Hand-over note after the visit to the harbour survey contractor.

They inspect quay walls, moorings and pipelines, and now hire a vehicle for each job. They want their own tethered inspection ROV: a steerable camera head, and a five-function manipulator on a tool skid. Sister firms would follow, so plan on 12 a year.

What they need:
- Work in sea water at 300 m, sealed to IP68.
- Stow in their deck cage, 700 mm wide, 1,200 long and 850 high inside, slack tether aside.
- At most 125 kg in air. The davit's damper lets through a snatch of 3,060 N at the lifting point.
- If power fails, it must rise slowly by itself.
- Pull ahead: 300 N in bursts, 200 N for as long as the job takes.
- The arm lifts 10 kg at full reach, at least 450 mm from its shoulder. Its hand holds their tools' 19 mm bar handles and cuts a fouled 6 mm rope.
- The camera pans at least 150° each way and tilts at least 75° up and down. It stays where it was left, without power.
- It runs from their surface unit: isolated 300 V DC, 3 kW continuous, 15 A limit. The tether is 17 mm thick, with four screened pairs.
- The electronics must come out on deck without dismantling the vehicle.

Cost: no more than £70,000 to build, without the surface gear.

Who makes it: a small subsea builder with a general machine shop and an assembly hall with a test tank. The usual subcontractors are within a day's drive: foundries, moulders, welders, sheet-metal and plastics shops, gear cutters, printing bureaus, platers and board assemblers. Subsea connectors, hydraulics and sensors come from the trade's catalogues.

**Design reasoning**

## What 300 m and the cage ask

Pressure is 1,025 × 9.81 × 300 = 3.02 MPa, about 30 bar. The worst loads are that pressure, the 3,060 N snatch, and 98 N at the end of a stretched arm.

An arm that points ahead adds about 520 mm to a 930 mm vehicle and no longer fits the cage. So the arm hangs from a 200 mm high skid and folds across the bow. The vehicle above it, from bottom to top, is open frame, deck and float: weight low, lift high, so it stays upright.

| Choice | Taken | Loses | What settles it |
|---|---|---|---|
| Frame | 25 mm polypropylene sheet | welded aluminium | each kg of aluminium weighs 0.62 kg in the sea and needs 0.8 litre of foam; polypropylene floats |
| Thrusters | two surge, one sway, one heave | four angled plus heave | five at 12 A plus 7 A for the skid take 3.2 kW at 48 V; four take 2.6 kW |
| Propeller drive | magnetic coupling | shaft seal | a lip on a 12 mm shaft at 2,400 rpm rubs at 1.5 m/s under 30 bar |
| Arm power | oil at 80 bar | electric joints | a 22 mm bore pushes 3.04 kN; electric joints need a sealed motor, gear and drive each |
| Camera tilt | worm | spur gears and brake | a lead angle of 4.8° should hold by friction alone |

## Thrust through a closed wall

For 170 N each, a surge thruster's jet through 148 cm² must run at √(170 / (1,025 × 0.0148)) = 3.3 m/s. A pitch of 120 mm at 2,210 rpm screws through 4.4 m/s, which leaves room for slip. I estimate 2.45 N m. The drive's 17 A limit gives 2.6 N m (1.85 × 17/12) and the coupling holds 3.5 N m, so the magnets do not slip first.

The coupling works through a 316 cup with a 1 mm wall: 3.02 × 34 / 2 = 51 MPa. The thruster therefore has only static seals. Full thrust takes about 16 A from a motor rated at 12 A, so it is for bursts; at 12 A I expect 126 N each.

## Ten kilograms at arm's length

The elbow is 225 mm from the shoulder and the load 301 mm from the elbow, which gives a reach of 526 mm.

| Axis | The job needs | It has |
|---|---|---|
| Slew | 98 N × 0.509 m = 50 N m | 80 N m with the arm level |
| Shoulder | 98 × 0.526 = 52 N m | 3.04 kN × 24.5 mm = 74 N m at its shortest lever |
| Elbow | 98 × 0.301 = 30 N m | 95 N m |
| Wrist | 10 kg held 50 mm off axis: 5 N m | 8 N m; stalls at 10.6 |
| Jaw | grip and cut | 173 mm² × 8 MPa = 1.38 kN |
| Pan | a 1 m/s current on the camera, 5 N at 93 mm: 0.5 N m, plus seal friction | 4.5 × 20/17 = 5.3 N m |
| Tilt | 5 kg held 50 mm off balance: 2.5 N m | 0.7 × 34 at 25 % = 6 N m |

The shoulder's spare 22 N m carries 9 kg centred 250 mm out, more than the arm weighs. Its ram acts on an 8 mm pin in double shear: 3,041 / 101 = 30 MPa. Pilot checks lock the rams, and port reliefs open at 100 bar.

Polyethylene cheeks, braced by 2.5 mm steel trusses, keep the arm light. Bronze bushes, glands and rod eyes keep 316 from running on 316.

## The camera head

The pan motor's pinion walks round a fixed hollow spindle, so the wires pass through the middle. The sea pushes on that 22 mm spindle with 1,150 N, which a double-row 3203 bearing takes. Dowels stop pan at ±175° and tilt at ±90°, and both axes are zeroed on them. The zoom camera's acrylic port, 17 mm thick over a 51 mm bore, bends at 1.26 × 3.02 × (25.5/17)² = 8.6 MPa.

## Lifting through the float

The foam should not carry the snatch. An 8 mm steel bail is bolted through spacer tubes to two 40 × 40 × 4 aluminium channels under the deck. Each channel takes 1,530 N at mid-span: at worst 191 N m, or 71 MPa at the bolt hole. The bail sees 85 MPa where it meets its feet. Eight M8 screws beside the channels pass the load to the side frames, 383 N each, and four steel straps hold the skid.

## Twelve sets a year

At 48 propellers a year, a moulding tool would eat into the £70,000. Propellers and ducts are therefore printed, and only the propeller's bush and magnet seats are bored. Plastic sheet parts share one router and need no moulds.

| Pieces | Material | Process, and what it asks |
|---|---|---|
| Deck, side frames | PP | routed; inner corners take the cutter's radius |
| Skid walls and top, thruster saddles | HDPE | routed; edge holes drilled in jigs |
| Float core and skin | foam of 250 kg/m³; ASA | routed; formed over a plug, so the sides taper |
| Pod tube, thruster cans | aluminium 6061-T6 | turned, hard anodised; seal bores stay round |
| Ducts, propellers | PA12 | printed; the propeller's seats are bored afterwards |
| Head, lamp and camera housings | 316 | turned from bar |
| Head brackets, trusses, jaw plates, fingers | 316 | laser cut from flat plate |
| Rams | 316 and bronze | turned |
| Wrist rack; pinion | 420; 16MnCr5 | cut, then hardened |

Bought: motors and drives, couplings, converters, pump, valves, sonar, navigation sensor, connectors, bearings and seals. Eight zinc anodes protect the thrusters, pod, channels and wrist beside all that stainless.

## One tether, many leads

A split clamp grips the 17 mm tether and is shackled to the bail, so a pull never reaches the termination. The four screened pairs are enough: commands, sonar and one for each of the two cameras. In the pod, two converters make 48 V and one makes 24 V; aluminium shoes lead the large ones' heat to the tube. The 300 V, 48 V and 24 V connectors have different shells and cannot be swapped. A comb holds the loom beside the left side frame. The head's three moving leads hang in free loops, and nine hoses reach the arm through its hollow slew shaft.

## Building and opening it

1. Build the arm into the skid; add pump, valves and foam.
2. Wire the tray on the pod's connector cap, slide it in, wedge it and close the tube.
3. Join the side frames round the pod and sway thruster, and strap them to the skid.
4. Hang the head, sonar and other thrusters under the deck, and screw it down.
5. Fit float, bail and tether clamp; fill, bleed and trim.

For service, the pod's caps and tray draw out through the side frames' middle windows while the tube stays clamped.

## Check against the brief

| Target | Verdict |
|---|---|
| 300 m, IP68 | to be tested; the cup's 51 MPa stands against 200 for 316, the port's 8.6 against about 70 for acrylic. The pod's 12 mm connector end, holes included, is still to be worked out |
| Cage 700 × 1,200 × 850 | met: 600 × about 1,020 × 750, arm folded and recovery line tucked in |
| 125 kg | to be weighed: the budget is 93 kg, but the pieces add up to an estimated 112 |
| 3,060 N snatch | met: 85 MPa in the bail, against at least 200 for the steel; 71 in the channels, against at least 240 for extruded 6061-T6 aluminium |
| Rises by itself | to be tested; estimated only 0.3 kg light. Foam in the float's flooded hollow can add up to 3.4 kg of lift |
| 300 N burst, 200 N steady | to be tested; estimated 340 and 252 |
| 10 kg at 450 mm or more | met on torque, at 526 mm; whether the heave thruster, in reverse, holds up the 98 N, and how far the load pitches the vehicle, must be worked out before release |
| 19 mm handle | met: the toothed gap closes from about 62 mm to 8 |
| 6 mm rope | to be tested |
| Pan 150°, tilt 75° | to be tested: the stops allow 175° and 90°, but the lead loops must be swept |
| Holds without power | to be tested: both rely on friction, tilt in its worm and pan in its gears |
| 3 kW, 15 A | both to be tested. 15 A: an estimated 13.7 A at peak, before the tether's voltage drop. 3 kW: everything on at once would take 10.5 A, 3.15 kW, so the control board must be made to throttle sway and heave first, then surge. Sway and heave take 2 × 12 A × 48 V = 1.15 kW; with both stopped, 2.0 kW runs all the rest with 252 N ahead, and 1.0 kW is left for the tether's loss. The thrust that sway and heave keep with everything on has to be worked out from the tether's resistance |
| Electronics out on deck | met for the pod; missed for the thruster drives and the head's board, whose own units must be opened or taken off; the surge and heave thrusters must first be slid towards their propellers in their saddles, as the pod and the sway thruster leave their noses too little room to come off. To ask the buyer before release: will opening those units on deck do? If not, the drives and the board must move into the pod, at the cost of a larger pod, a changed frame and more leads |
| £70,000 | not costed: the parts list must be priced before release; served by routed sheet, printed ducts and propellers, and catalogue units |

Three changes named above are not in the model yet: nothing in it throttles the thrusters, the float's flooded hollow has no foam, and it still has the thruster drives and the head's board outside the pod.

Weak spots:
- The lift margin is small, so each vehicle needs trimming.
- The pilot must not hold full thrust for long; this stays open until the control board cuts each motor back to 12 A by itself.
- The arm has no position sensors; the pilot works by eye.
- The rope cutter is unhardened 316 and will need regrinding; if the rope test blunts it, the blades must be of hardened steel.

design.py (build123d, millimetres) builds the pieces and their assembly, and ends with product, the parts list, where each made piece names the folder of its shop programs. Its other words: bodies: what moves as one, the first standing still; joins: how the copies of a body hold; joints: a tree, each at 0 in the pose drawn; stops: copies that meet at the end of a range; loops: pins that close a linkage; couples: gears, screws, belts and cables; cables: drawn only; order: each copy with the way it comes from, and how far; show: about six seconds of the product at work; yearly: how many are made in a year; spec: the ratings, loads, sizes and flows of such a product; drives: what moves each axis; tools: tool points with their payload; balances: it walks, flies, swims or balances. Part 1 of 5:

FILE: design.py
"""Inspection ROV for 300 m of water, with a camera head and a five-function hydraulic arm on a tool skid."""

import math
from collections import defaultdict
from functools import cache

from build123d import *


UP, DOWN, RIGHT, LEFT, AFT, FORE = (0, 0, 1), (0, 0, -1), (1, 0, 0), (-1, 0, 0), (0, 1, 0), (0, -1, 0)
SIDES = (-1, 1)
PORT_THREAD, POWER_THREAD, TETHER_THREAD = 11.11, 12.7, 19.05  # 7/16-20, 1/2-20 and 3/4-16 UNF of the bulkhead connectors
SIGNAL_SHELL, POWER_SHELL, TETHER_SHELL = (PORT_THREAD, 17, 15), (POWER_THREAD, 19, 17), (TETHER_THREAD, 27, 24)  # thread, hexagon, barrel: no plug fits another shell
PITCH = {2: 0.4, 3: 0.5, 4: 0.7, 5: 0.8, 6: 1, 8: 1.25, 10: 1.5, PORT_THREAD: 1.27, POWER_THREAD: 1.27, TETHER_THREAD: 1.588, 12: 1, 16: 1}
CLEAR = {2: 2.4, 3: 3.4, 4: 4.5, 5: 5.5, 6: 6.6, 8: 9, 10: 11}
CORD, GROOVE_W, GROOVE_H = 2, 2.8, 1.55  # O-rings and their grooves
SPIGOT, SPIGOT_SEAL = 22, 17  # length of a screwed cap's spigot and the place of its O-ring
FIT, TIGHT = 0.06, 0.02  # the play of a running fit, off the shaft, and the grip of a bearing's seat
K5 = 0.004  # the oversize of a shaft's radius in a ball bearing
LEAD_IN = 30  # the slope that leads an O-ring into a milled bore
WASHER = 1.6  # ISO 7089 M6 and M8

# Frame
PLATE, INNER, STERN = 25, 250, 860
OUTER = INNER + PLATE
SKID_H, DECK_Z = 200, 535
FLOAT_Z = DECK_Z + PLATE
EDGE_R = 6
SIDE_OUTLINE = [(0, DECK_Z), (2, 490, 60), (182, 283, 80), (188, SKID_H), (STERN, SKID_H), (STERN, DECK_Z)]
SIDE_WINDOWS = [[(76, 505, 14), (78, 467, 40), (260, 255, 20), (432, 255, 14), (217, 505, 20)],
                [(280, 505, 14), (495, 255, 20), (650, 255, 20), (680, 505, 14)],
                [(703, 255, 14), (800, 255, 25), (800, 505, 20), (743, 505, 20)]]  # the pod's caps and tray draw out through the middle window
BAR_W, BAR_H, BAR_ARCH, BAR_FOOT, BAR_R = 56, 37, 12, 38, 10
BAR_Y = (216, 339, 560, 825)
BAR_SCREWS = [(-13, 18), (13, 18)]
DECK_SINK = 10.5  # counterbores under the float
DECK_WINDOWS = [(-235, -150, 410, 650), (120, 235, 200, 650), (-110, 100, 600, 770)]
BUMPER_H, BUMPER_T, BUMPER_END, BUMPER_R = 30, 20, 138, 12
BUMPER_SCREW_Y, BUMPER_SINK = (140, 430, 760), 13.5
BOW_SCREW_X, BOW_SCREW_SEAT, BOW_POCKET = 158, 10, 15.5
LANES, LOOM_Z = (-221, -233, -245), (455, 465, 475, 485)  # of the loom along the left side frame
COMB_Y, COMB_W, COMB_T, COMB_SEAT, COMB_NECK = 385, 44, 12, 8, 6
COMB_BOLTS = [(LANES[1] + 5 + s * 12, COMB_Y) for s in SIDES]
CLIP_X, CLIP_Y, CLIP_D, CLIP_T, CLIP_REACH = 22, (210, 230, 250), 7, 1.2, 10  # the clips of the head's three leads
CLIP_SCREWS = [(CLIP_X, y - CLIP_REACH) for y in CLIP_Y]

# Float rows: height over the deck, half width, y of the corner, of the shoulder, of the recess and of the stern
FLOAT_ROWS = [(0, 280, 0, -30, 22, STERN), (37, 277.5, 2.5, -27.5, 24.5, 857.5), (43, 276.5, 4, -25.5, 25.5, 855.5), (48, 275, 7.5, -21, 28, 850.5),
              (70, 263, 30, 8, 43, 815), (92, 238, 68, 56, 70, 730), (105, 207, 112, 104, 112, 610)]
RECESS_X, SHOULDER_X = 55, 120
FLOAT_H = FLOAT_ROWS[-1][0]
SKIN, BOND, RIM_GAP = 2.2, 1.5, 0.5
WELL_Y, WELL_D = 425, 182
FLOOD_POCKET, FLOOD_H, VENT_Y, VENT_D = (-210, 245, 640, 815), 56, 655, 10  # a flooded hollow that takes lift off the stern
BAIL_T, BAIL_HALF, BAIL_END, BAIL_RISE, BAIL_KNEE, BAIL_FOOT = 8, 135, 118, 58, 21, (-14, 28, -50, 17)
SLING_EYE, SHACKLE_Y, SHACKLE_SLOT, SHACKLE_BAR = (33, 24), 65, (24, 27, 39), 12  # height and diameter; place; length, floor and roof; the metal over it
BAIL_SLEEVE, BEAM, BEAM_BOLT_X, BEAM_ANODE_X = (19, 25), (40, 40, 4), 100, 60  # the bail is bolted down on tubes that stand on two channels under the deck
BEAM_L = 2 * INNER - 1
BAIL_FEET = [(0, WELL_Y + s * BAIL_HALF) for s in SIDES]
BEAM_BOLTS = [(s * BEAM_BOLT_X, y) for _, y in BAIL_FEET for s in SIDES]
DECK_SCREW_Y = (40, *[y + s * 25 for _, y in BAIL_FEET for s in SIDES], 825)
TETHER_D, TETHER_SQUEEZE, TERMINATION_AT, TERMINATION_BOLT = 17, 0.6, (0, 810, 505), 13
GRIP_AT, GRIP_LEAN, GRIP_L, GRIP_W, GRIP_TIP = (46, 538, 726), 4, 192, 42, 25
GRIP_SCREW_X, GRIP_STRAP_T, GRIP_PLATE_T = (-16, -64, -116, -168), 6, 2.5
GRIP_SCREWS, GRIP_PLATE_SCREWS = [(x, s * 14) for x in GRIP_SCREW_X for s in SIDES], [(x - 8, -5) for x in GRIP_SCREW_X]
GRIP_EYE, GRIP_EAR, SHACKLE_L, SHACKLE_R = (-28, -48, -13.3), 12, 30.9, 10.5

# Skid
SKID_Y, WALL, WALL_Z, SKID_TOP_Z = 185, 20, 48, 172
SKID_WINDOWS = [(300, 520), (560, 730)]
HATCH = [(22, 70, 8), (225, 70, 8), (225, SKID_TOP_Z + 1), (139, SKID_TOP_Z + 1), (139, 144), (22, 144, 8)]
WALL_Y = (SKID_Y + WALL / 2, STERN - 18)
WALL_SCREW_Z, TOP_SCREW_Y = (59, 150), (250, 520, 810)
STRAP_Y, STRAP_Z, STRAP_W, STRAP_T = (280, 765), (150, 178, 228), 36, 3
WEIGHT, WEIGHT_X, WEIGHT_Z, WEIGHT_BOLT, WEIGHTS = (340, 12, 40), 70, 36, 150, 2  # stern ballast that levels the vehicle against its arm
WEIGHT_BOLT_X = [WEIGHT_X + s * WEIGHT_BOLT for s in SIDES]
SKID_TOP_WINDOWS = [(-80, 110, 315, 690), (-215, -125, 575, 790)]  # the first passes the heave jet and the skid's lead
STOW_X, STOW_D, STOW_H, STOW_FLAT, STOW_SCREW_Z = 210, 28, 116, 12, 59
PUMP_AT, VALVES_AT, BLADDER_AT = (195, 688), (0, 770), (-9, 135)
PUMP_BOLTS = [(x, y) for x in (-30, 30) for y in (-90, 90)]
VALVE_BOLTS = [(x, y) for x in (-80, 80) for y in (-35, 35)]
VALVE_BOX = (200, 110, 90)
SKID_FOAMS, FOAM_BOLT, FOAM_GRIP = {"left": (-135, 445, 120, 286, 163), "right": (163, 357, 170, 286, 163)}, 70, 100  # x, y and sizes
ANODE_D, ANODE_H, ANODE_TAP, POD_ANODE = 30, 10, 7.2, (0, 25)

# Thrusters
CAN_D, CAN_L, CAN_BORE, CAN_SPIGOT, CAN_SEAL, NOSE_L, NOSE_FLANGE = 86, 122, 70, 9, 5, 38, 14
STACK, STACK_Z, AIR_GAP_D, ROTOR_BORE = 27, -47, 51, 40
WEB_Z, WEB_T, WAVE_WASHER = -58, 14, (23, 27.6, 0.3, 1.4)  # the washer's bore, diameter, sheet and height as fitted; it is 3.4 high when free
CUP_D, CUP_BORE, CUP_L, CUP_FLANGE, CUP_WEB, CUP_BEARING_Z = 34, 32, 68, 3, 6, 56
JOURNAL_D, RING_BUSH_D, RING_BUSH_Z, RING_BUSH_L, FLUSH_D = 36, 54, 5, 7, 4
MAGNET_Z, MAGNET_L, MAGNET_D, MAGNET_BORE = 13, 42, 52, 40
PROP_D, PROP_HUB, PROP_Z, PROP_PITCH, BLADES = 150, 60, 60, 120, 4
BLADE_SECTIONS = [(PROP_HUB / 2 - 6, 32, 6), (45, 36, 4.4), (60, 34, 3.2), (PROP_D / 2 + 1, 30, 2.4)]  # radius, chord and thickness
DUCT_D, DUCT_Z, DUCT_L, TIP_GAP, DUCT_RING = 178, 30, 60, 1.5, 11
GUARD_R, GUARD_T, GUARD_H = (50, 57.7, 65.4, 73.1), 1.6, 5
GRILLE_R, GRILLE_T, GRILLE_H, GRILLE_EAR, GRILLE_SCREW_R = (14, 26.5, 39, 51.5, 64), 1.6, 6, 2.5, 84.5
GRILLE_VANE_Z, GRILLE_VANE_H, VANE_EDGE = 1.5, 8, 0.4
AXLE_D, AXLE_STUD, END_PLAY, PROP_BUSH = 12, 13, 0.3, (14, 6, 20, 1)  # the bush's diameter and length, and those of its flange
AXLE_Z = CUP_L + 2 * PROP_BUSH[1] + 1 + END_PLAY
HUB_SEAT = (CUP_L + END_PLAY / 2 + PROP_BUSH[3], AXLE_Z - END_PLAY / 2 - PROP_BUSH[3])
CAN_SCREW_R, DRIVE_SCREW_R, LEAD_HOLE_R, NOSE_PORT_Z, NOSE_FLAT = 39, 24, 28, -13, 40
LEAD_HOLE_TURN, DRIVE_PLUG, MODULE_PLUG, PLUG_SEAT = 45, (16, 8, 12), (8, 4, 5), 3
HALL_LEAD = (2.5, LEAD_HOLE_R + 1.9)  # the Hall sensors' five-core lead lies beside the three phases
SADDLE_REACH, SADDLE_T, SADDLE_FOOT, SADDLE_RIM, SADDLE_FLAT = 95, 50, 40, 12, 54
SADDLE_MID, BARREL_NUT, BARREL_DEPTH = WEB_Z - WEB_T / 2, (14, 20), 25
SADDLE_BOLT = (SADDLE_T - BARREL_NUT[1]) / 2
SADDLE_SINK = (13, 5)  # diameter and depth of the counterbores that keep the screw heads out of the camera's swing
SURGE_X, SURGE_Y, SWAY_X, HEAVE_Z = 160, 762, -75, 520
POST_H, POST_X = 108, -SADDLE_REACH - SADDLE_T / 2

# Electronics pod
POD_X, POD_REACH, POD_D, POD_BORE, POD_TUBE, POD_CAP, POD_END = 43, 103, 150, 130, 260, 62, 12
POD_SPIGOT, POD_SEALS, POD_SCREW_R, POD_SINK, POD_PORT_R = 18, (4.5, 9.5), 70, 36, (53, 22)
POD_TAP, JACK_ANGLE, JACK_THREAD, POD_VENT = 15, 30, 10, (0, -25)  # both seals leave the bore before a cap's screws run out
TETHER_PORT = (0, POD_D / 2 - 3, 28)  # on top of the connector cap, away from the other leads
CRADLE_X, CRADLE_FOOT, CRADLE_T, CRADLE_BOLT = (-65, 95), 56, 30, 13
TRAY_L, TRAY_W, TRAY_T, TRAY_Y, TRAY_TAB, TRAY_STANDOFF = 290, 100, 3, -11, (56, 29), 55
TRAY_SCREWS = [(s * 18, -33) for s in SIDES]
BOARD, BOARD_S, BOARD_LIFT, PCB = (130, 84), 77, 8, 1.6
EARTH_AT, LUG_REACH, LUG_H, LUG_T = (165, -40), 7, 8, 0.8  # the earth stud and its lug
BOARD_HOLES = [(x, y) for x in (-60, 0, 60) for y in (-37, 37)]
BRICK, BRICK_S, SMALL_BRICK, SMALL_BRICK_S = (96, 60, 26), (128, 234), (44, 84, 14), 262
FUSE_BOX, FUSE_S, FUSE_SCREWS = (40, 60, 18), 40, [(0, -20), (0, 20)]
SHOE_L, SHOE_S, SHOE_SCREW, SHOE_SEAT, PAD_T = 40, 22, 18, 6, 1.2  # the shoes lead the converters' 160 W to the tube
SHOE_FLAT, SHOE_SCREWS = TRAY_T + BRICK[2] - TRAY_Y, [(s * SHOE_S, t * SHOE_SCREW) for s in SIDES for t in SIDES]
SHOE_AT = (BRICK_S[0] + SHOE_S, BRICK_S[1] - SHOE_S)
WEDGE_S, WEDGE_L, WEDGE_W, WEDGE_BASE, WEDGE_POST = sum(SHOE_AT) / 2, 76, 12.7, 2, (30, 60, 3)
WEDGE_SCREWS = [(s - WEDGE_S, 0) for s in SHOE_AT]
PROBE, PROBE_GAP = (4, 10, 16), 1  # the leak probe and its height over the bottom of the bore
CAP_EARTH = (0, 36)
BRICK_SCREWS, SMALL_BRICK_SCREWS, POST_TAPS = [(0, -24), (0, 24)], [(0, -36), (0, 36)], [(s * SHOE_S, 0) for s in SIDES]

# Camera head; heights from the tilt axis
HEAD_Y, TILT_Z, TILT, PAN_RANGE = 132, 346, 28, 175
COLUMN_D, COLUMN_BORE, COLUMN_MOUTH, COLUMN_SCREW, GEAR_ROOM = 80, 70, 72, 5, 44
FOOT_Z, FOOT_SEAM, FOOT_BEVEL, PAN_SEAM, PAN_GAP, PAN_LIP = -41, 20, 34, 156, 1, 2
FOOT_TOP, TUBE_TOP = FOOT_SEAM + SPIGOT, PAN_SEAM - PAN_GAP - PAN_LIP
PAN_FLOOR, PAN_BEARING_Z, PAN_SEAL_Z, PAN_THROAT = 125, (128.5, 146), 148.7, 22.5
PAN_GEAR_Z, PAN_PLATE_Z, PAN_PLATE_T, PAN_HEX = 115, 109, 4, 11
PAN_STOP_R, PAN_STOP, PAN_TRACK = 32, (3, 10), (4, 3)  # a dowel that runs in a track of this width and depth
TILT_STOP_X, TILT_STOP_Y, TILT_STOP = -10, 12, (6, 24)  # a dowel in the shaft that lands on two in the housing
PAN_TEETH, PAN_PINION, WHEEL_TEETH, WORM_D, GEAR_W = 20, 17, 34, 12, 8  # module 1
PAN_MOTOR_Y, WORM_Y = -(PAN_TEETH + PAN_PINION) / 2, (WHEEL_TEETH + WORM_D) / 2
WORM_HELIX = math.degrees(math.atan(1 / WORM_D))
WORM_FOOT, WORM_HALF, BACKLASH = -23, 10, 0.05
PAN_MOTOR, TILT_MOTOR, TILT_PLATE_T = (32, 64, 26), (22, 57, 17), 5  # diameter, length, bolt circle
PAN_PILLARS = [(-26, -8), (26, -8), (0, 28)]
HEAD_BOARD_HOLES, HEAD_BOARD_DROP = [(-24, 16), (24, 16)], 20
TILT_PLATE_SCREWS = [(s * 19, 19) for s in SIDES]
PAN_BOLTS = [(x, y) for x in (-20, 20) for y in (-20, 20)]
PAN_PORT_Z, PAN_FLAT = 171, 37
BOSS_X, TILT_BEARING_X, HUB_X, HUB_D, HUB_T, HUB_SCREW, SHEET = 35.5, 23, 37, 34, 9, 11.5, 3
WHEEL_PIN_X, HUB_PIN_ANGLE, HUB_SEAM = 8.5, 135, 6.5
TILT_COLLAR, WHEEL_BORE, TILT_LAND, HUB_BORE, GEAR_FLOOR, TILT_BACKING_X, TILT_SEAL_X = 16, 14, 12 - FIT / 2, 10, -19, 28.2, 30.2
BRACKET_X = HUB_X + HUB_T + SHEET
CAMERA_X, CAMERA_FRONT, CAMERA_SPAN = -93, 71, 22
HEAD_LAMP_X, HEAD_LAMP_U, HEAD_LAMP_FRONT, HEAD_LAMP_BAND, BAND_SPAN, BAND_W = 88, 37, 62, 14, 8, 14

# Optics: diameter, length, ring thread, port diameter, depth of the port's seat, bore
ZOOM, NOSE, LAMP = (76, 128, 68, 64, 17, 51), (66, 88, 54, 50, 14, 40), (62, 120, 58, 52, 10, 39)
RING_L, REAR_WALL, OPTIC_WALL, GLASS_T = 8, 12, 3.5, 8.5
NOSE_AT, NOSE_BEZEL, NOSE_BODY_D, NOSE_CLAMP_Y, NOSE_CLAMP_X, NOSE_LEAD = (0, 8, 570), 26, 54, 74, 37, (-30, 220)
ZOOM_PORT_U = 14
LAMP_HEAD, LAMP_NECK_D, BULB_D, BULB_RIM = 62, 48, 42, 2
BULB_Z = -RING_L - LAMP[4] - 0.3  # clear of the glass
POST_LAMP_AT, POST_LAMP_DIP, LAMP_CLAMP_Z, LAMP_CLAMP_T = (206, 155, 277), 16, -50, 15
SONAR_AT, SONAR_D, SONAR_Z, SONAR_H, SONAR_BAND_Z, SONAR_STAND, SONAR_BOSS = (-186, 193), 92, 350, 178, (462, 412), 52, (26, 22)
SONAR_TURN, SONAR_LEAD_Z, SONAR_BRACKET, SONAR_BOLTS = 30, LOOM_Z[3], (40, 140, 44), [(-216, SONAR_AT[1] + s * 12) for s in SIDES]
NAV_AT, NAV_D, NAV_L, NAV_BOLT = (170, 160, 513), 40, 80, 25  # depth and heading sensor, far from thrusters and converters
NAV_BOLTS = [(NAV_AT[0] + s * NAV_BOLT, NAV_AT[1]) for s in SIDES]

# Arm
SHOULDER_AT, SHOULDER_ANGLE, ELBOW_ANGLE = (-224, -21, 134), -18.7, 38.7
UPPER_ARM = 225
ELBOW_RAM_AT, SHOULDER_RAM_AT = (58, 118), (177, 0)
PIVOTS = [(0, 0), (UPPER_ARM, 0), ELBOW_RAM_AT, SHOULDER_RAM_AT]
CHEEK_T, CHEEK_GAP, CHEEK_R, CHEEK_BULGE, TRUSS_T, TRUSS_R, TRUSS_BAR = 15, 50, 21, (172, -30, 30), 2.5, 15, 5.5
PIN_D, PIN_END_D, KNUCKLE, ROD_PIN = 14, 12, 42, 8
SLEW_OFFSET, SLEW_D, SLEW_BORE, SLEW_L = 17, 30, 22, 280
FORK_EYE, FORK_SLOT, FORK_ROOT, FORK_SOCKET, FORK_BACK, FORK_PIN_Y = (35, 15), 26, 44, 48, 70, 59
FORK_LAND_X, FORK_CORNER = 28, 10.5  # beyond the hoses the slot narrows to the rod eye, so that its pin is in shear
SLEW_PLATE, SLEW_PLATE_T, SLEW_BOLT_X, SLEW_RAM_AT = (-28, 182, -42), 22, (-19, 22, 150), (168, -28)
CRANK_R, CRANK_ANGLE, CRANK_T, CRANK_FLAT, CRANK_SLOT = 42, 51, 28, 21, 17
RAM_D, RAM_BORE, RAM_THREAD, RAM_FLOOR, RAM_MOUTH, ROD_D, RAM_SHUT, STROKE, RAM_PORTS = 34, 22, 24, 10, 114, 10, 141, 65, (12.5, 89)
RAM_FLAT, PISTON_SEAL_Z, EYE_W, EYE_NECK, BUSH_D, BUSH_L = 16.2, 17.5, 12, 19, 16, 25
RAM_WAIST, ROD_SEALS, STOP_L = (28, 21, 80), (RAM_MOUTH - 5, RAM_MOUTH + 1.5), 5.3
FOREARM_EYE, FOREARM_T, FOREARM_STEP = (26, 66), 32, 56
FOREARM_SLOT = (0, 70, 80)  # centre and diameter of the slot for the rod eye
WRIST_AT, BLOCK = (78, 44), (54, 108, 60)
BLOCK_SCREWS = [(y, z) for y in (-19, 37) for z in (-24, 24)]  # a driver reaches them past the elbow's boss
MANIFOLD_T, FITTING_PITCH, FITTING_L = 16, 20, 36
MANIFOLD_SCREWS = [(x, y) for x in (15, 49) for y in (-49, 49)]
WRIST_TEETH, RACK_X, RACK_Z, RACK_D, RACK_HALF, RACK_STOP, RACK_SEAL, RACK_FLAT = 20, 40, -13.5, 13, 30.5, 32.7, 27.2, 24.2  # it stalls with 10.6 N m at 80 bar
RACK_THREAD, RACK_MOUTH, RACK_MOUTH_L, RACK_PORT_Y, BLOCK_ANODE_X = 16, 14.2, 8.5, 46, 18
RACK_STUD, RACK_FLANGE, RACK_PLUG_SEAL, FACE_SEAL_H = 5.5, (24, 2.5), 19, 1.15
JAW_BORE, JAW_BORE_L, JAW_PISTON_X, PUSH_ROD_D, PINION_X = 16, 26.5, 15, 6, (35, 47)
JAW_MOUTH, JAW_LEAD_D, JAW_MOUTH_L, JAW_PLUG_SEAL, JAW_PISTON_NOSE = 20, 21.2, 8.4, 2.6, JAW_PISTON_X + 5.4
SWIVEL_D, SWIVEL_FLANGE, SWIVEL_X, SWIVEL_SEAL_X, JAW_POCKET = 8, (11, 2), JAW_PISTON_X - 3.6, 16, (11, 3.5)
WRIST_SEAL_X, ROD_SEAL_X, CROSSHEAD_D, CROSSHEAD_FLAT, CROSS_PIN_D = 60, 135, 14, 6, 6
ROD_FRONT, ROD_STUDS = 149, (13.3, 16)
PINION_ROOM, PINION_FLOOR, PINION_HUB, WRIST_HEX, WRIST_COLLAR, WRIST_THRUST, CONE_PILOT = 23, 33, (34, 48.9), 10, (21, 2), 1, (28, 2)
GALLERIES = [(RACK_X, -2 * FITTING_PITCH), (24.5, -FITTING_PITCH), (RACK_X, 0), (6.4, FITTING_PITCH), (RACK_X, 2 * FITTING_PITCH)]
CONE_L, CONE_D, CONE_TIP_D, CONE_SCREW_R, CONE_SEAT, WRIST_D = 68, 58, 40, 25, 9, 15
GREASE_ANGLE, GREASE_X, GREASE_SEAT = 110, 32, 23
PALM_X, PALM, JAW_PLATE_T, PALM_BOLT_Y = 122.3, (18, 52, 40), 4, 19
HEX_CORNER, PALM_HEX, PALM_THREAD, PALM_STUD = 1, 12, 12, 7
JAW_PIVOT_X, JAW_PIVOT_Y, FINGER_T, FINGER_GAPS, FINGER_SHIM = 160, 20, 3, (33, 26), 0.8
JAW_TRAVEL = (-3, 6)
JAW_TEETH, BLADE_Y = [corner for k in range(4) for corner in ((62 - 7 * k, -7 - k), (58.5 - 7 * k, -5.5 - k))], -19
FINGER = [(-8, 9, 7), (40, 12, 40), (68, 7, 25), (84, -7, 1.5), (79, -10, 1.5), (66, -5, 3), *JAW_TEETH, (30, BLADE_Y), (15, BLADE_Y), (13, -11, 1), (7, -11, 1), (7, -30, 5), (-8, -30, 5)]
FINGER_TIES, BLADE_ANGLE = [(24, 2), (53, 2.5)], 40


def at(point, out=UP, across=None):
    """The place at a point whose z axis is out."""
    return Plane(origin=point, x_dir=across, z_dir=out).location


def circle_of(count, radius, first=0):
    return [(radius * math.cos(a), radius * math.sin(a)) for a in (math.radians(first + 360 * k / count) for k in range(count))]


def radial(angle):
    return Vector(*circle_of(1, 1, angle)[0])


def level(points, z):
    return [(x, y, z) for x, y in points]


def frame_of(x0, x1, y0, y1, r=0):
    return [(x0, y0, r), (x1, y0, r), (x1, y1, r), (x0, y1, r)]


def outline(corners):
    """A sketch through corners (u, v) or (u, v, radius)."""
    if sum(a[0] * b[1] - a[1] * b[0] for a, b in zip(corners, [*corners[1:], corners[0]])) < 0:
        corners = corners[::-1]
    with BuildSketch(mode=Mode.PRIVATE) as sketch:
        Polygon(*[c[:2] for c in corners], align=None)
        for u, v, r in (c for c in corners if len(c) > 2 and c[2]):
            fillet(sketch.vertices().sort_by_distance((u, v, 0))[0], r)
    return sketch.sketch


def belt_round(discs):
    """A sketch stretched round discs (u, v, radius), given counter-clockwise."""
    runs = []
    for (u, v, r), (p, q, s) in zip(discs, [*discs[1:], discs[0]]):
        a = math.atan2(q - v, p - u) - math.acos((r - s) / math.hypot(p - u, q - v))
        runs.append((Vector(u + r * math.cos(a), v + r * math.sin(a)), Vector(p + s * math.cos(a), q + s * math.sin(a))))
    with BuildSketch(mode=Mode.PRIVATE) as sketch:
        with BuildLine():
            for (a, b), (c, _) in zip(runs, [*runs[1:], runs[0]]):
                Line(a, b)
                TangentArc(b, c, tangent=b - a)
        make_face()
    return sketch.sketch


def slab(shape, low, high, plane=Plane.XY, mode=Mode.ADD):
    """Extrudes a sketch, or a list of corners, between two heights over a plane."""
    sketch = outline(shape) if isinstance(shape, list) else shape
    extrude(plane.offset(low) * sketch, amount=high - low, dir=plane.z_dir, mode=mode)


def turned(profile, place=Location(), mode=Mode.ADD):
    """Revolves a profile of (radius, z) about the z axis of a place."""
    revolve(place * (Plane.XZ * outline(profile)), Axis.Z.located(place), mode=mode)


def pegs(points, out, d, length):
    with Locations(*[at(p, out) for p in points]):
        Cylinder(d / 2, length, align=(Align.CENTER, Align.CENTER, Align.MIN))


def holes(points, out, d, depth):
    """Holes from points on a face that looks along out."""
    with Locations(*[at(p, out) for p in points]):
        Cylinder(d / 2, depth, align=(Align.CENTER, Align.CENTER, Align.MAX), mode=Mode.SUBTRACT)


def tapped(points, out, d, depth):
    """Blind threads, with the tap drill two pitches deeper."""
    holes(points, out, d, depth)
    holes(points, out, d - PITCH[d], depth + 2 * PITCH[d])


def counterbored(points, out, d, depth, sink):
    holes(points, out, CLEAR[d], depth)
    holes(points, out, {2: 4.5, 3: 6.5, 4: 8, 5: 10, 6: 13, 8: 17}[d], sink)


def hexagon(flats, corner=0):
    return [(x, y, corner) for x, y in circle_of(6, flats / math.sqrt(3))]


def groove(r, z, way=1, inward=True):
    """An O-ring groove about height z in a face of radius r, passed in the direction way."""
    root = r - GROOVE_H if inward else r + GROOVE_H
    a, b = z - way * GROOVE_W / 2, z + way * GROOVE_W / 2
    return [(r, a), (root, a), (root, b), (r, b)]


def spigot(thread, bore, z, way):
    """A cap's spigot from its shoulder at z: relief, thread, and a land with an O-ring."""
    t, b = thread / 2, (bore - FIT) / 2
    start = [(r, z + way * s) for r, s in ((t - 1.2, 0), (t - 1.2, 2.5), (t, 2.5), (t, 8.5), (b, 9.5))]
    return [*start, *groove(b, z + way * SPIGOT_SEAL, way), (b, z + way * (SPIGOT - 0.8)), (b - 0.5, z + way * SPIGOT)]


def socket(thread, bore, z, way):
    """The mouth at z that takes such a spigot: thread, relief and the lead-in of the seal bore."""
    t, b = thread / 2, bore / 2
    return [(r, z + way * s) for r, s in ((t, 0), (t, 9), (t + 0.2, 9), (t + 0.2, 12), (b + 0.35 * (t - b), 12), (b, 13.5))]


def gear_outline(teeth, first=0):
    """Involute teeth of module 1 and 20 degrees; the first tooth points along the angle first."""
    pitch_r, angle = teeth / 2, math.radians(20)
    base, root, tip = pitch_r * math.cos(angle), pitch_r - 1.25, pitch_r + 1
    involute = lambda a: math.tan(a) - a
    half = lambda r: (math.pi / 2 - BACKLASH) / teeth + involute(angle) - involute(math.acos(min(base / r, 1)))
    start = max(base, root)
    radii = [start, (start + tip) / 2, tip]
    spot = lambda r, a: (r * math.cos(a), r * math.sin(a))
    with BuildSketch(mode=Mode.PRIVATE) as sketch:
        with BuildLine():
            for k in range(teeth):
                a = math.radians(first) + 2 * math.pi * k / teeth
                for s in SIDES:
                    ThreePointArc(*[spot(r, a + s * half(r)) for r in radii])
                    if start > root:
                        Line(spot(root, a + s * half(start)), spot(start, a + s * half(start)))
                ThreePointArc(spot(tip, a - half(tip)), spot(tip, a), spot(tip, a + half(tip)))
                Line(spot(root, a + half(start)), spot(root, a + 2 * math.pi / teeth - half(start)))
        make_face()
    return sketch.sketch


# Places of the sub-assemblies
HEAD = Pos(0, HEAD_Y, TILT_Z)
CRADLE = HEAD * Rot(TILT, 0, 0)
POD = at((POD_X, BAR_Y[2], SKID_H + BAR_H + POD_REACH), RIGHT, AFT)
TRAY = at((0, TRAY_Y, TRAY_STANDOFF + POD_END - POD_CAP - POD_TUBE / 2), AFT, UP)
BOARD_PLACE = Pos(BOARD_S, 0, BOARD_LIFT) * Rot(0, 0, 180)
POWER_LEADS = ["left surge", "right surge", "skid", "sway", "heave"]
LEADS = ["zoom camera", "lower lamp", "upper lamp", "right lamp", "navigation", *POWER_LEADS, "head", "nose camera", "sonar", "left lamp"]
POD_PORTS = dict(zip(LEADS, circle_of(10, POD_PORT_R[0], 18) + circle_of(4, POD_PORT_R[1], 45)))
THRUSTERS = {"left surge": at((-SURGE_X, SURGE_Y, DECK_Z - SADDLE_REACH), AFT, UP), "right surge": at((SURGE_X, SURGE_Y, DECK_Z - SADDLE_REACH), AFT, UP),
             "sway": at((SWAY_X, BAR_Y[1], SKID_H + BAR_H + SADDLE_REACH), LEFT, DOWN), "heave": at((0, WELL_Y, HEAVE_Z), UP, LEFT)}
POST_LAMPS = [Pos(s * POST_LAMP_AT[0], *POST_LAMP_AT[1:]) * Rot(90 + POST_LAMP_DIP, 0, 0) for s in SIDES]
HEAD_LAMPS = [CRADLE * at((HEAD_LAMP_X, -HEAD_LAMP_FRONT, s * HEAD_LAMP_U), FORE, RIGHT) for s in SIDES]
ZOOM_CAMERA = CRADLE * at((CAMERA_X, -CAMERA_FRONT, 0), FORE, RIGHT)
NOSE_CAMERA = at(NOSE_AT, FORE, RIGHT)
GRIP = Pos(GRIP_AT) * Rot(0, -GRIP_LEAN, 0)
BASE = Pos(SHOULDER_AT)
SLEW = Pos(SHOULDER_AT[0] + SLEW_OFFSET, SKID_Y + WALL + SLEW_PLATE_T + CHEEK_GAP / 2, SHOULDER_AT[2])
UPPER = BASE * Rot(0, 0, SHOULDER_ANGLE)
FOREARM = UPPER * Pos(UPPER_ARM, 0, 0) * Rot(0, 0, ELBOW_ANGLE)
WRIST = FOREARM * Pos(*WRIST_AT, 0)
ALONG_X = at((0, 0, 0), RIGHT, AFT)

LAMP_PIVOT = tuple((POST_LAMPS[1] * Pos(0, 0, LAMP_CLAMP_Z)).position)[1:]
SIDE_BOLTS = [(s * (INNER + PLATE / 2), y) for s in SIDES for y in DECK_SCREW_Y]
SWAY_BOLTS, CRADLE_BOLTS = [(SWAY_X - SADDLE_MID + s * SADDLE_BOLT, 0) for s in SIDES], [(x, s * CRADLE_BOLT) for x in CRADLE_X for s in SIDES]
POST_BOLT_Z = [HEAVE_Z + SADDLE_MID + s * SADDLE_BOLT for s in SIDES]
CAN_SCREWS, GRILLE_SCREWS = circle_of(4, CAN_SCREW_R, 45), circle_of(4, GRILLE_SCREW_R, 45)
HANGER_BOLTS = [*[(s * SURGE_X, SURGE_Y + SADDLE_MID + t * SADDLE_BOLT) for s in SIDES for t in SIDES],
                *[(POST_X + t * SADDLE_BOLT, WELL_Y) for t in SIDES]]
TERMINATION_BOLTS = [(0, TERMINATION_AT[1] + t * TERMINATION_BOLT) for t in SIDES]
SKID_TOP_BOLTS = [*[(SLEW.position.X + x, SLEW.position.Y + s * (CHEEK_GAP + SLEW_PLATE_T) / 2) for s in SIDES for x in SLEW_BOLT_X],
                  *[(PUMP_AT[0] + x, PUMP_AT[1] + y) for x, y in PUMP_BOLTS], *[(VALVES_AT[0] + x, VALVES_AT[1] + y) for x, y in VALVE_BOLTS]]
FOAM_BOLTS = [(x, y + s * FOAM_BOLT) for x, y, *_ in SKID_FOAMS.values() for s in SIDES]
BOW_RAKE = (FLOAT_ROWS[0][2] - FLOAT_ROWS[0][3]) / (FLOAT_ROWS[0][1] - SHOULDER_X)
BOW_SCREWS = [(Vector(s * BOW_SCREW_X, FLOAT_ROWS[0][3] + BOW_RAKE * (BOW_SCREW_X - SHOULDER_X)), Vector(s * BOW_RAKE, -1).normalized()) for s in SIDES]
CAP_LUG = at((*CAP_EARTH, POD_TUBE / 2 + POD_CAP - POD_END), DOWN, AFT)


# ---- Float and frame

def float_plan(half, corner, shoulder, recess, stern, inset=0):
    right = [(RECESS_X, recess + inset, 60 + inset), (SHOULDER_X + inset / 3, shoulder + inset, 50 - inset), (half - inset, corner + inset, 12 - inset), (half - inset, stern - inset, 12 - inset)]
    return outline([*right, *[(-x, y, r) for x, y, r in right[::-1]]])


def float_plans(wall=0, top=0, below=0):
    """The float's sections, wall inside its skin and top under its crown; they start below the deck's face."""
    drops, insets = (below, 0.15 * wall, 0.4 * wall, 0.6 * wall, 0.8 * wall, 0.9 * wall, top), (1, 1, 0.92, 0.82, 0.7, 0.55, 0.4 + 2 * (wall > top))
    return [Pos(0, 0, row[0] - drop) * float_plan(*row[1:], inset=wall * k).face() for row, drop, k in zip(FLOAT_ROWS, drops, insets)]


def core_body():
    plans = float_plans(SKIN + BOND, SKIN)
    with BuildPart(mode=Mode.PRIVATE) as body:
        loft(plans[:2] + plans[3:], ruled=True)
    return body.part


def float_body(*sizes):
    plans = float_plans(*sizes)
    with BuildPart(mode=Mode.PRIVATE) as body:
        loft(plans[:2], ruled=True)
        loft(plans[1:4])
        loft(plans[3:])
    return body.part


def make_fairing():
    notch = NOSE[0] / 2 + 3
    with BuildPart() as fairing:
        add(float_body())
        add(float_body(SKIN, SKIN, 1), mode=Mode.SUBTRACT)
        split(bisect_by=Plane.XY.offset(RIM_GAP))
        holes([(0, WELL_Y, FLOAT_H)], UP, WELL_D, 10)
        holes(level(BAIL_FEET, FLOAT_H), UP, BAIL_SLEEVE[1] + 1, 10)
        holes([(0, VENT_Y, FLOAT_H)], UP, VENT_D, 15)
        holes([(0, 0, NOSE_AT[2] - FLOAT_Z)], FORE, 2 * notch, 45)
    return fairing.part


def make_foam_core():
    # All three foam blocks are rigid closed-cell PVC subsea foam of 250 kg/m3: it works at 300 m and crushes at 50 bar
    with BuildPart() as core:
        add(core_body())
        holes([(0, WELL_Y, FLOAT_H)], UP, WELL_D, FLOAT_H)
        holes(level(BAIL_FEET, FLOAT_H), UP, BAIL_SLEEVE[1], FLOAT_H)
        slab(frame_of(-48, 48, 0, NOSE_AT[1] + NOSE[1] + 14, 12), 0, 48, mode=Mode.SUBTRACT)  # room for the nose camera
        slab(frame_of(-44, 20, NOSE[1], NOSE_LEAD[1] + 25, 12), 0, 30, mode=Mode.SUBTRACT)  # and for its lead
        slab(frame_of(*FLOOD_POCKET, 30), 0, FLOOD_H, mode=Mode.SUBTRACT)
        holes([(0, VENT_Y, FLOAT_H)], UP, VENT_D, FLOAT_H)
    return core.part


def make_deck():
    seat = NOSE_AT[2] - NOSE_BODY_D / 2 - DECK_Z
    with BuildPart() as deck:
        slab(float_plan(*FLOAT_ROWS[0][1:]), 0, PLATE)
        for window in DECK_WINDOWS:
            slab(frame_of(*window, 25), 0, PLATE, mode=Mode.SUBTRACT)
        holes([(0, WELL_Y, PLATE)], UP, WELL_D, PLATE)
        slab(frame_of(-NOSE[0] / 2, NOSE[0] / 2, 0, NOSE_AT[1] + NOSE_BEZEL + 8, 7), 0, PLATE, mode=Mode.SUBTRACT)
        slab(frame_of(-NOSE_BODY_D / 2, NOSE_BODY_D / 2, 0, NOSE_AT[1] + NOSE[1] + 8, 7), seat, PLATE, mode=Mode.SUBTRACT)
        slab(frame_of(-10, 10, NOSE[1], NOSE_AT[1] + NOSE[1] + 50, 7), seat, PLATE, mode=Mode.SUBTRACT)
        holes([(*NOSE_LEAD, PLATE)], UP, 30, PLATE)
        holes(level(BAIL_FEET, PLATE), UP, BAIL_SLEEVE[1], PLATE)
        counterbored(level(SIDE_BOLTS + HANGER_BOLTS + TERMINATION_BOLTS, PLATE), UP, 8, PLATE, DECK_SINK)
        counterbored(level([*[(x, HEAD_Y + y) for x, y in PAN_BOLTS], *BEAM_BOLTS, *COMB_BOLTS, *NAV_BOLTS], PLATE), UP, 6, PLATE, DECK_SINK)
        tapped(level(CLIP_SCREWS, 0), DOWN, 4, 15)
        holes(level([*SONAR_BOLTS, *[(s * NOSE_CLAMP_X, NOSE_CLAMP_Y) for s in SIDES]], PLATE), UP, 6, PLATE)
        for s in SIDES:
            tapped([(s * FLOAT_ROWS[0][1], y, PLATE - BUMPER_H / 2) for y in BUMPER_SCREW_Y], (s, 0, 0), 6, 20)
        for point, out in BOW_SCREWS:
            tapped([point + (0, 0, PLATE - BUMPER_H / 2)], out, 6, 20)
    return deck.part


def bumper_blank():
    _, half, corner, _, _, stern = FLOAT_ROWS[0]
    bow = lambda x, out=0: corner - BOW_RAKE * (half - x) - out * math.hypot(1, BOW_RAKE)
    far = half + BUMPER_T
    with BuildPart(mode=Mode.PRIVATE) as bumper:
        slab([(0, bow(0, BUMPER_T)), (far, bow(far, BUMPER_T), 12 + BUMPER_T), (far, stern + BUMPER_T, 12 + BUMPER_T), (0, stern + BUMPER_T)], 0, BUMPER_H)
        fillet([e for e in bumper.edges().filter_by(Plane.XY) if e.center().X > 1], BUMPER_R)
        slab([(-1, bow(-1)), (half, corner, 12), (half, stern, 12), (-1, stern)], 0, BUMPER_H, mode=Mode.SUBTRACT)
        end = bow(BUMPER_END)
        slab([(-5, end - 60), (BUMPER_END - 5, end - 60), (BUMPER_END + 24, end - 28), (BUMPER_END, end - 4), (BUMPER_END, stern + 4), (BUMPER_END + 24, stern + 28), (-5, stern + 28)], 0, BUMPER_H, mode=Mode.SUBTRACT)
    return bumper.part


def make_bumper_right():
    with BuildPart() as bumper:
        add(bumper_blank())
        with Locations(*[at((FLOAT_ROWS[0][1] + BUMPER_T, y, BUMPER_H / 2), RIGHT) for y in BUMPER_SCREW_Y]):
            CounterSinkHole(CLEAR[6] / 2, BUMPER_SINK / 2, BUMPER_T, 90)
        point, out = BOW_SCREWS[1]
        pocket = point + out * (BOW_SCREW_SEAT + (BOW_POCKET - BUMPER_SINK) / 2) + (0, 0, BUMPER_H / 2)
        holes([pocket], -out, BOW_POCKET, BUMPER_T)
        with Locations(at(pocket, out)):
            CounterSinkHole(CLEAR[6] / 2, BOW_POCKET / 2, BUMPER_T, 90)
    return bumper.part


def make_bumper_left():
    right = make_bumper_right()
    with BuildPart() as bumper:
        mirror(right, Plane.YZ)
    return bumper.part


def make_side_frame():
    with BuildPart() as side:
        slab(SIDE_OUTLINE, -PLATE / 2, PLATE / 2, Plane.YZ)
        for window in SIDE_WINDOWS:
            slab(window, -PLATE / 2, PLATE / 2, Plane.YZ, Mode.SUBTRACT)
        fillet([e for e in side.edges().filter_by(Plane.YZ) if SKID_H + 1 < e.center().Z < DECK_Z - 1], EDGE_R)
        holes([(PLATE / 2, y + u, SKID_H + v) for y in BAR_Y for u, v in BAR_SCREWS] + [(PLATE / 2, *LAMP_PIVOT)], RIGHT, CLEAR[6], PLATE)
        holes([(PLATE / 2, y, STRAP_Z[2]) for y in STRAP_Y], RIGHT, 8, PLATE)
        tapped([(0, y, DECK_Z) for y in DECK_SCREW_Y], UP, 8, 22)
    return side.part


def make_crossbar(bolts=()):
    span = INNER - BAR_FOOT
    with BuildPart() as bar:
        slab([(-BAR_W / 2, 0), (BAR_W / 2, 0), (BAR_W / 2, BAR_H, BAR_R), (-BAR_W / 2, BAR_H, BAR_R)], -INNER, INNER, Plane.YZ)
        slab([(-span - 12, -BAR_ARCH), (span + 12, -BAR_ARCH), (span - 12, BAR_ARCH, 30), (12 - span, BAR_ARCH, 30)], -BAR_W, BAR_W, Plane.XZ, Mode.SUBTRACT)
        for s in SIDES:
            tapped([(s * INNER, u, v) for u, v in BAR_SCREWS], (s, 0, 0), 6, 18)
        if bolts:
            holes(level(bolts, BAR_H), UP, CLEAR[8], BAR_H)
    return bar.part


def make_thruster_bar():
    return make_crossbar(SWAY_BOLTS)


def make_pod_bar():
    return make_crossbar(CRADLE_BOLTS)


def make_lift_bail():
    """A flat plate that stands on edge across the well: x aft, y up."""
    (height, eye), (slot, floor, roof) = SLING_EYE, SHACKLE_SLOT
    near, far = SHACKLE_Y + 4.5 - slot, SHACKLE_Y + 4.5  # the shackle lies at the slot's aft end
    with BuildPart() as bail:
        slab([(-BAIL_END, BAIL_T), (BAIL_END, BAIL_T), (BAIL_END, BAIL_KNEE, 6), (far + SHACKLE_BAR, roof - 3, 4), (far + SHACKLE_BAR, roof + SHACKLE_BAR, 12), (near, roof + SHACKLE_BAR, 20),
              (eye, BAIL_RISE, 40), (-eye, BAIL_RISE, 60), (-BAIL_END, BAIL_KNEE, 6)], 0, BAIL_T)
        holes([(0, height, BAIL_T)], UP, eye, BAIL_T)
        slab(frame_of(near, far, floor, roof, 4), 0, BAIL_T, mode=Mode.SUBTRACT)
    return bail.part


def make_bail_foot():
    with BuildPart() as foot:
        slab(frame_of(*BAIL_FOOT, 6), 0, BAIL_T)
        holes([(0, 0, BAIL_T)], UP, CLEAR[10], BAIL_T)
    return foot.part


def make_lift_beam():
    wide, high, wall = BEAM
    with BuildPart() as beam:
        slab(frame_of(-wide / 2, wide / 2, 0, high), -BEAM_L / 2, BEAM_L / 2, Plane.YZ)
        slab(frame_of(wall - wide / 2, wide / 2 - wall, wall, high), -INNER, INNER, Plane.YZ, Mode.SUBTRACT)
        holes([(0, 0, 0)], DOWN, CLEAR[10], wall)
        holes([(s * BEAM_BOLT_X, 0, 0) for s in SIDES], DOWN, CLEAR[6], wall)
        holes([(BEAM_ANODE_X, -wide / 2, high / 2)], FORE, 5, wall)
    return beam.part


def make_loom_comb():
    """The leads snap up into their seats from below."""
    low = LOOM_Z[0] - 8
    with BuildPart() as comb:
        slab([(-INNER, DECK_Z), (-INNER, LOOM_Z[-1] + 12, 3), (-INNER - 4, LOOM_Z[-1] + 8), (-INNER - 4, low), (COMB_W - INNER, low), (COMB_W - INNER, DECK_Z)], -COMB_T / 2, COMB_T / 2)
        for x in LANES:
            slab(frame_of(x - COMB_NECK / 2, x + COMB_NECK / 2, low, LOOM_Z[-1]), -COMB_T / 2, COMB_T / 2, mode=Mode.SUBTRACT)
            holes([(x, z, COMB_T / 2) for z in LOOM_Z], UP, COMB_SEAT, COMB_T)
        tapped([(x, DECK_Z, 0) for x, _ in COMB_BOLTS], AFT, 6, 22)
    return comb.part


GRIP_CROWN = [(0, GRIP_W / 2), (-70, GRIP_W / 2, 200), (-GRIP_L, GRIP_TIP / 2)]
GRIP_SOLE = [(-GRIP_L, -GRIP_TIP / 2), (0, -GRIP_TIP / 2)]


def grip_half(side):
    """One jaw of the tether grip, above or below its parting."""
    slab(side, -GRIP_W / 2, GRIP_W / 2, Plane.XZ)
    holes([(0, 0, 0)], RIGHT, TETHER_D - TETHER_SQUEEZE, GRIP_L)


def make_grip_top():
    with BuildPart() as top:
        grip_half([(0, 0), *GRIP_CROWN, (-GRIP_L, 0)])
        for x, y in GRIP_SCREWS:
            counterbored([(x, y, GRIP_W / 2)], UP, 5, GRIP_W / 2, GRIP_W / 2 - grip_seat(x))
    return top.part


def grip_seat(x):
    return 16.5 if x > -100 else 11.5


def make_grip_bottom():
    with BuildPart() as bottom:
        grip_half([(-GRIP_L, 0), *GRIP_SOLE, (0, 0)])
        holes(level(GRIP_SCREWS, 0), UP, CLEAR[5], GRIP_TIP / 2)
        holes([(x, -GRIP_W / 2, z) for x, z in GRIP_PLATE_SCREWS], FORE, 2.2, 8.5)
    return bottom.part

def make_grip_strap():
    """The steel sole that the jaws are screwed to; its ear takes the tether's pull to the shackle."""
    x, y, _ = GRIP_EYE
    half = GRIP_W / 2
    with BuildPart() as strap:
        slab([(0, half, 2), (-GRIP_L, half, 2), (-GRIP_L, -half, 2), (x - GRIP_EAR, -half, 3), (x - GRIP_EAR, y - GRIP_EAR, GRIP_EAR), (x + GRIP_EAR, y - GRIP_EAR, GRIP_EAR), (0, -half, 20)], 0, GRIP_STRAP_T)
        holes([(x, y, GRIP_STRAP_T)], UP, 8.5, GRIP_STRAP_T)
        holes(level(GRIP_SCREWS, GRIP_STRAP_T), UP, 5, GRIP_STRAP_T)
    return strap.part


def make_grip_plate():
    with BuildPart() as plate:
        slab([*GRIP_CROWN, *GRIP_SOLE], 0, GRIP_PLATE_T)
        holes(level(GRIP_PLATE_SCREWS, GRIP_PLATE_T), UP, CLEAR[3], GRIP_PLATE_T)
    return plate.part


def ring_clamp(bore, rim, reach, foot, thick, screw, corner=5):
    """A slit ring with a foot toward +x and pinch lugs toward -x."""
    r, slit, seat = bore / 2 + rim, screw + 0.6, pinch_seat(bore, rim, screw)
    lug, ear = seat[1], r + 2.6 * screw
    with BuildSketch(mode=Mode.PRIVATE) as shape:
        Circle(r)
        Polygon((0, -foot / 2), (reach, -foot / 2), (reach, foot / 2), (0, foot / 2), align=None)
        Polygon((-ear, -lug), (0, -lug), (0, lug), (-ear, lug), align=None)
        fillet([v for v in shape.vertices() if abs(math.hypot(v.X, v.Y) - r) < 0.01], corner)
        Circle(bore / 2, mode=Mode.SUBTRACT)
        Polygon((-ear, -slit / 2), (0, -slit / 2), (0, slit / 2), (-ear, slit / 2), align=None, mode=Mode.SUBTRACT)
    slab(shape.sketch, -thick / 2, thick / 2)
    holes([seat], AFT, screw, 2 * lug)
    holes([seat], AFT, CLEAR[screw], lug)


def pinch_seat(bore, rim, screw):
    return -(bore / 2 + rim + 1.3 * screw), 2.6 * screw, 0


def barrel_nut_seats(end):
    """Two screw holes into a foot that ends at x = end, in line with the thrust, and the cross hole for their barrel nuts."""
    holes([(end - BARREL_DEPTH, 0, SADDLE_T / 2)], UP, BARREL_NUT[0] + 0.2, SADDLE_T)
    holes([(end, 0, s * SADDLE_BOLT) for s in SIDES], RIGHT, CLEAR[8], BARREL_DEPTH + 12)


def make_thruster_saddle():
    """Two screws through its flats into the can's web carry thrust and torque; the pinch screw takes up the play."""
    with BuildPart() as saddle:
        ring_clamp(CAN_D, SADDLE_RIM, SADDLE_REACH, SADDLE_FOOT, SADDLE_T, 6, corner=7)
        barrel_nut_seats(SADDLE_REACH)
        for s in SIDES:
            slab(frame_of(-20, 20, s * SADDLE_FLAT, s * CAN_D), -SADDLE_T, SADDLE_T, mode=Mode.SUBTRACT)
            for d, depth in ((6.2, SADDLE_RIM), SADDLE_SINK):
                holes([(0, s * SADDLE_FLAT, 0)], (0, s, 0), d, depth)
    return saddle.part


def make_pod_cradle():
    with BuildPart() as cradle:
        ring_clamp(POD_D, SADDLE_RIM, POD_REACH, CRADLE_FOOT, CRADLE_T, 6)
        tapped([(POD_REACH, s * CRADLE_BOLT, 0) for s in SIDES], RIGHT, 8, 24)
    return cradle.part


def make_lamp_clamp():
    reach = INNER - POST_LAMP_AT[0]
    with BuildPart() as clamp:
        ring_clamp(LAMP[0], 3.5, reach, 24, LAMP_CLAMP_T, 4)
        holes([(reach, 0, 0)], RIGHT, 6, reach)
    return clamp.part


def make_nose_clamp():
    r, foot = NOSE_BODY_D / 2, FLOAT_Z + 1 - NOSE_AT[2]
    with BuildPart() as clamp:
        slab(frame_of(-NOSE_CLAMP_X - 9, NOSE_CLAMP_X + 9, foot, r + 7), -LAMP_CLAMP_T / 2, LAMP_CLAMP_T / 2)
        slab(belt_round([(0, 0, r), (0, -r, r)]), -LAMP_CLAMP_T, LAMP_CLAMP_T, mode=Mode.SUBTRACT)
        counterbored([(s * NOSE_CLAMP_X, r + 7, 0) for s in SIDES], AFT, 6, 2 * r, 20)
    return clamp.part


def make_heave_post():
    """It hangs from the deck at x = 0; the saddle is bolted to its side."""
    half = SADDLE_FOOT / 2
    with BuildPart() as post:
        slab([(0, -half), (-POST_H, -half, 12), (-POST_H, half, 12), (0, half)], -SADDLE_T / 2, SADDLE_T / 2)
        barrel_nut_seats(0)
        counterbored([(z - DECK_Z, 0, SADDLE_T / 2) for z in POST_BOLT_Z], UP, 8, SADDLE_T, SADDLE_T - PLATE)
    return post.part


def make_sonar_bracket():
    wide, drop, flange = SONAR_BRACKET
    x = SONAR_AT[0] - SONAR_STAND
    with BuildPart() as bracket:
        slab([(flange - SHEET, 0), (-SHEET, 0, 7), (-SHEET, -drop), (0, -drop), (0, -SHEET, 4), (flange - SHEET, -SHEET)], -wide / 2, wide / 2, Plane.XZ)
        holes([(u - x, v - SONAR_AT[1], 0) for u, v in SONAR_BOLTS], UP, CLEAR[6], SHEET)
        holes([(0, s * BAND_SPAN, z - DECK_Z) for s in SIDES for z in SONAR_BAND_Z], RIGHT, CLEAR[4], SHEET)
    return bracket.part


# ---- Skid

def make_skid_side():
    with BuildPart() as side:
        slab([(SKID_Y - 5, 0, 15), (STERN, 0, 15), (STERN, SKID_H), (SKID_Y - 5, SKID_H)], -PLATE / 2, PLATE / 2, Plane.YZ)
        for y0, y1 in SKID_WINDOWS:
            slab(frame_of(y0, y1, 60, 150, 25), -PLATE / 2, PLATE / 2, Plane.YZ, Mode.SUBTRACT)
        fillet([e for e in side.edges().filter_by(Plane.YZ) if e.center().Z < SKID_H - 1], EDGE_R / 2)
        holes([(PLATE / 2, y, z) for y, z in SKID_SCREWS], RIGHT, CLEAR[6], PLATE)
        holes([(PLATE / 2, y, z) for y in STRAP_Y for z in STRAP_Z[:2]], RIGHT, 8, PLATE)
    return side.part


SKID_SCREWS = [(y, z) for y in WALL_Y for z in WALL_SCREW_Z] + [(y, SKID_TOP_Z + PLATE / 2) for y in TOP_SCREW_Y]


def make_skid_top():
    with BuildPart() as top:
        slab([(SKID_Y, 0), (WALL_Y[1] + WALL / 2, 0), (WALL_Y[1] + WALL / 2, PLATE), (SKID_Y, PLATE, 12)], -INNER, INNER, Plane.YZ)
        for window in SKID_TOP_WINDOWS:
            slab(frame_of(*window, 30), 0, PLATE, mode=Mode.SUBTRACT)
        counterbored(level(SKID_TOP_BOLTS, PLATE), UP, 8, PLATE, DECK_SINK)
        holes(level(FOAM_BOLTS, PLATE), UP, 8, PLATE)
        for s in SIDES:
            tapped([(s * INNER, y, PLATE / 2) for y in TOP_SCREW_Y], (s, 0, 0), 6, 18)
    return top.part


def skid_wall(low):
    slab(frame_of(-INNER, INNER, low, SKID_TOP_Z), -WALL / 2, WALL / 2, Plane.XZ)
    for s in SIDES:
        tapped([(s * INNER, 0, z) for z in WALL_SCREW_Z], (s, 0, 0), 6, 18)


def make_skid_front():
    with BuildPart() as wall:
        skid_wall(WALL_Z)
        slab(HATCH, -WALL / 2, WALL / 2, Plane.XZ, Mode.SUBTRACT)
        holes([(SLEW.position.X, WALL / 2, SLEW.position.Z)], AFT, SLEW_D + 2, WALL)
        holes([(BLADDER_AT[0], WALL / 2, BLADDER_AT[1])], AFT, CLEAR[8], WALL)
        holes([(STOW_X, WALL / 2, STOW_SCREW_Z)], AFT, CLEAR[6], WALL)
    return wall.part


def make_skid_rear():
    with BuildPart() as wall:
        skid_wall(WEIGHT_Z - WEIGHT[2] / 2)
        slab(frame_of(-190, 140, 75, 140, 25), -WALL / 2, WALL / 2, Plane.XZ, Mode.SUBTRACT)
        holes([(x, WALL / 2, WEIGHT_Z) for x in WEIGHT_BOLT_X], AFT, CLEAR[8], WALL)
    return wall.part


def make_skid_strap():
    with BuildPart() as strap:
        slab(frame_of(-STRAP_W / 2, STRAP_W / 2, STRAP_Z[0] - SKID_H - 16, STRAP_Z[2] - SKID_H + 16, 8), 0, STRAP_T)
        holes([(0, z - SKID_H, STRAP_T) for z in STRAP_Z], UP, CLEAR[8], STRAP_T)
    return strap.part


def make_trim_weight():
    with BuildPart() as weight:
        Box(*WEIGHT)
        holes([(s * WEIGHT_BOLT, WEIGHT[1] / 2, 0) for s in SIDES], AFT, CLEAR[8], WEIGHT[1])
    return weight.part


def make_skid_foam(side):
    *_, w, l, h = SKID_FOAMS[side]
    with BuildPart() as foam:
        slab(frame_of(-w / 2, w / 2, -l / 2, l / 2, 15), -h, 0)
        holes([(0, s * FOAM_BOLT, 0) for s in SIDES], UP, CLEAR[8], h)
        holes([(0, s * FOAM_BOLT, -FOAM_GRIP) for s in SIDES], UP, 25, h)
    return foam.part


def make_skid_foam_left():
    return make_skid_foam("left")


def make_skid_foam_right():
    return make_skid_foam("right")


def make_stow_post():
    r = STOW_D / 2
    with BuildPart() as post:
        turned([(0, 0), (r, 0), (r, STOW_H - 2), (r - 2, STOW_H), (0, STOW_H)])
        slab(frame_of(-r, r, STOW_FLAT, r), 0, 24, mode=Mode.SUBTRACT)
        tapped([(0, STOW_FLAT, STOW_SCREW_Z - WALL_Z)], AFT, 6, 17)
    return post.part


# ---- Thrusters: the motor stays dry and turns the propeller through a magnetic coupling

def make_thruster_can():
    r, b, seat, floor = CAN_D / 2, CAN_BORE / 2, (28 + TIGHT) / 2, WEB_Z - 8 - WAVE_WASHER[3]
    with BuildPart() as can:
        turned([(r, -0.5), (r - 0.5, 0), (b + 0.5, 0), (b + 0.025, -1.2), (b + 0.025, STACK_Z), (b - 1.2, STACK_Z), (b - 1.2, WEB_Z), (14.5, WEB_Z), (seat, WEB_Z - 0.5), (seat, floor),  # a 6001 slides here as the sea shortens the cup
                (11.5, floor), (11.5, WEB_Z - WEB_T), (b, WEB_Z - WEB_T), (b, 1.2 - CAN_L), (b + 0.5, -CAN_L), (r - 0.5, -CAN_L), (r, 0.5 - CAN_L)])
        for z, out in ((0, UP), (-CAN_L, DOWN)):
            tapped(level(CAN_SCREWS, z), out, 4, 13)
        for s in SIDES:
            tapped([(0, s * r, SADDLE_MID)], (0, s, 0), 6, 14)
        holes([(s * DRIVE_SCREW_R, 0, WEB_Z) for s in SIDES], UP, 4, WEB_T)
        holes(level(circle_of(1, LEAD_HOLE_R, 90 + LEAD_HOLE_TURN), WEB_Z), UP, 8, WEB_T)
    return can.part


def can_spigot(way):
    """A spigot that is pushed straight into the can, from its shoulder at z = 0."""
    b = (CAN_BORE - FIT) / 2
    return [(b, 0), *groove(b, way * CAN_SEAL, way), (b, way * (CAN_SPIGOT - 0.8)), (b - 0.5, way * CAN_SPIGOT)]


def make_thruster_nose():
    r = CAN_D / 2
    with BuildPart() as nose:
        turned([(0, -NOSE_L), (r, -NOSE_L, 16), (r, 0), *can_spigot(1), (28, CAN_SPIGOT), (28, -22), (0, -22)])
        for d, depth in ((CLEAR[4], NOSE_L), (12, NOSE_L - NOSE_FLANGE)):
            holes(level(CAN_SCREWS, -NOSE_L), DOWN, d, depth)
        holes([(r, 0, NOSE_PORT_Z)], RIGHT, 23, r - NOSE_FLAT)
        holes([(r, 0, NOSE_PORT_Z)], RIGHT, POWER_THREAD, 20)
        tapped([(0, 0, -NOSE_L)], DOWN, 5, ANODE_TAP)
    return nose.part
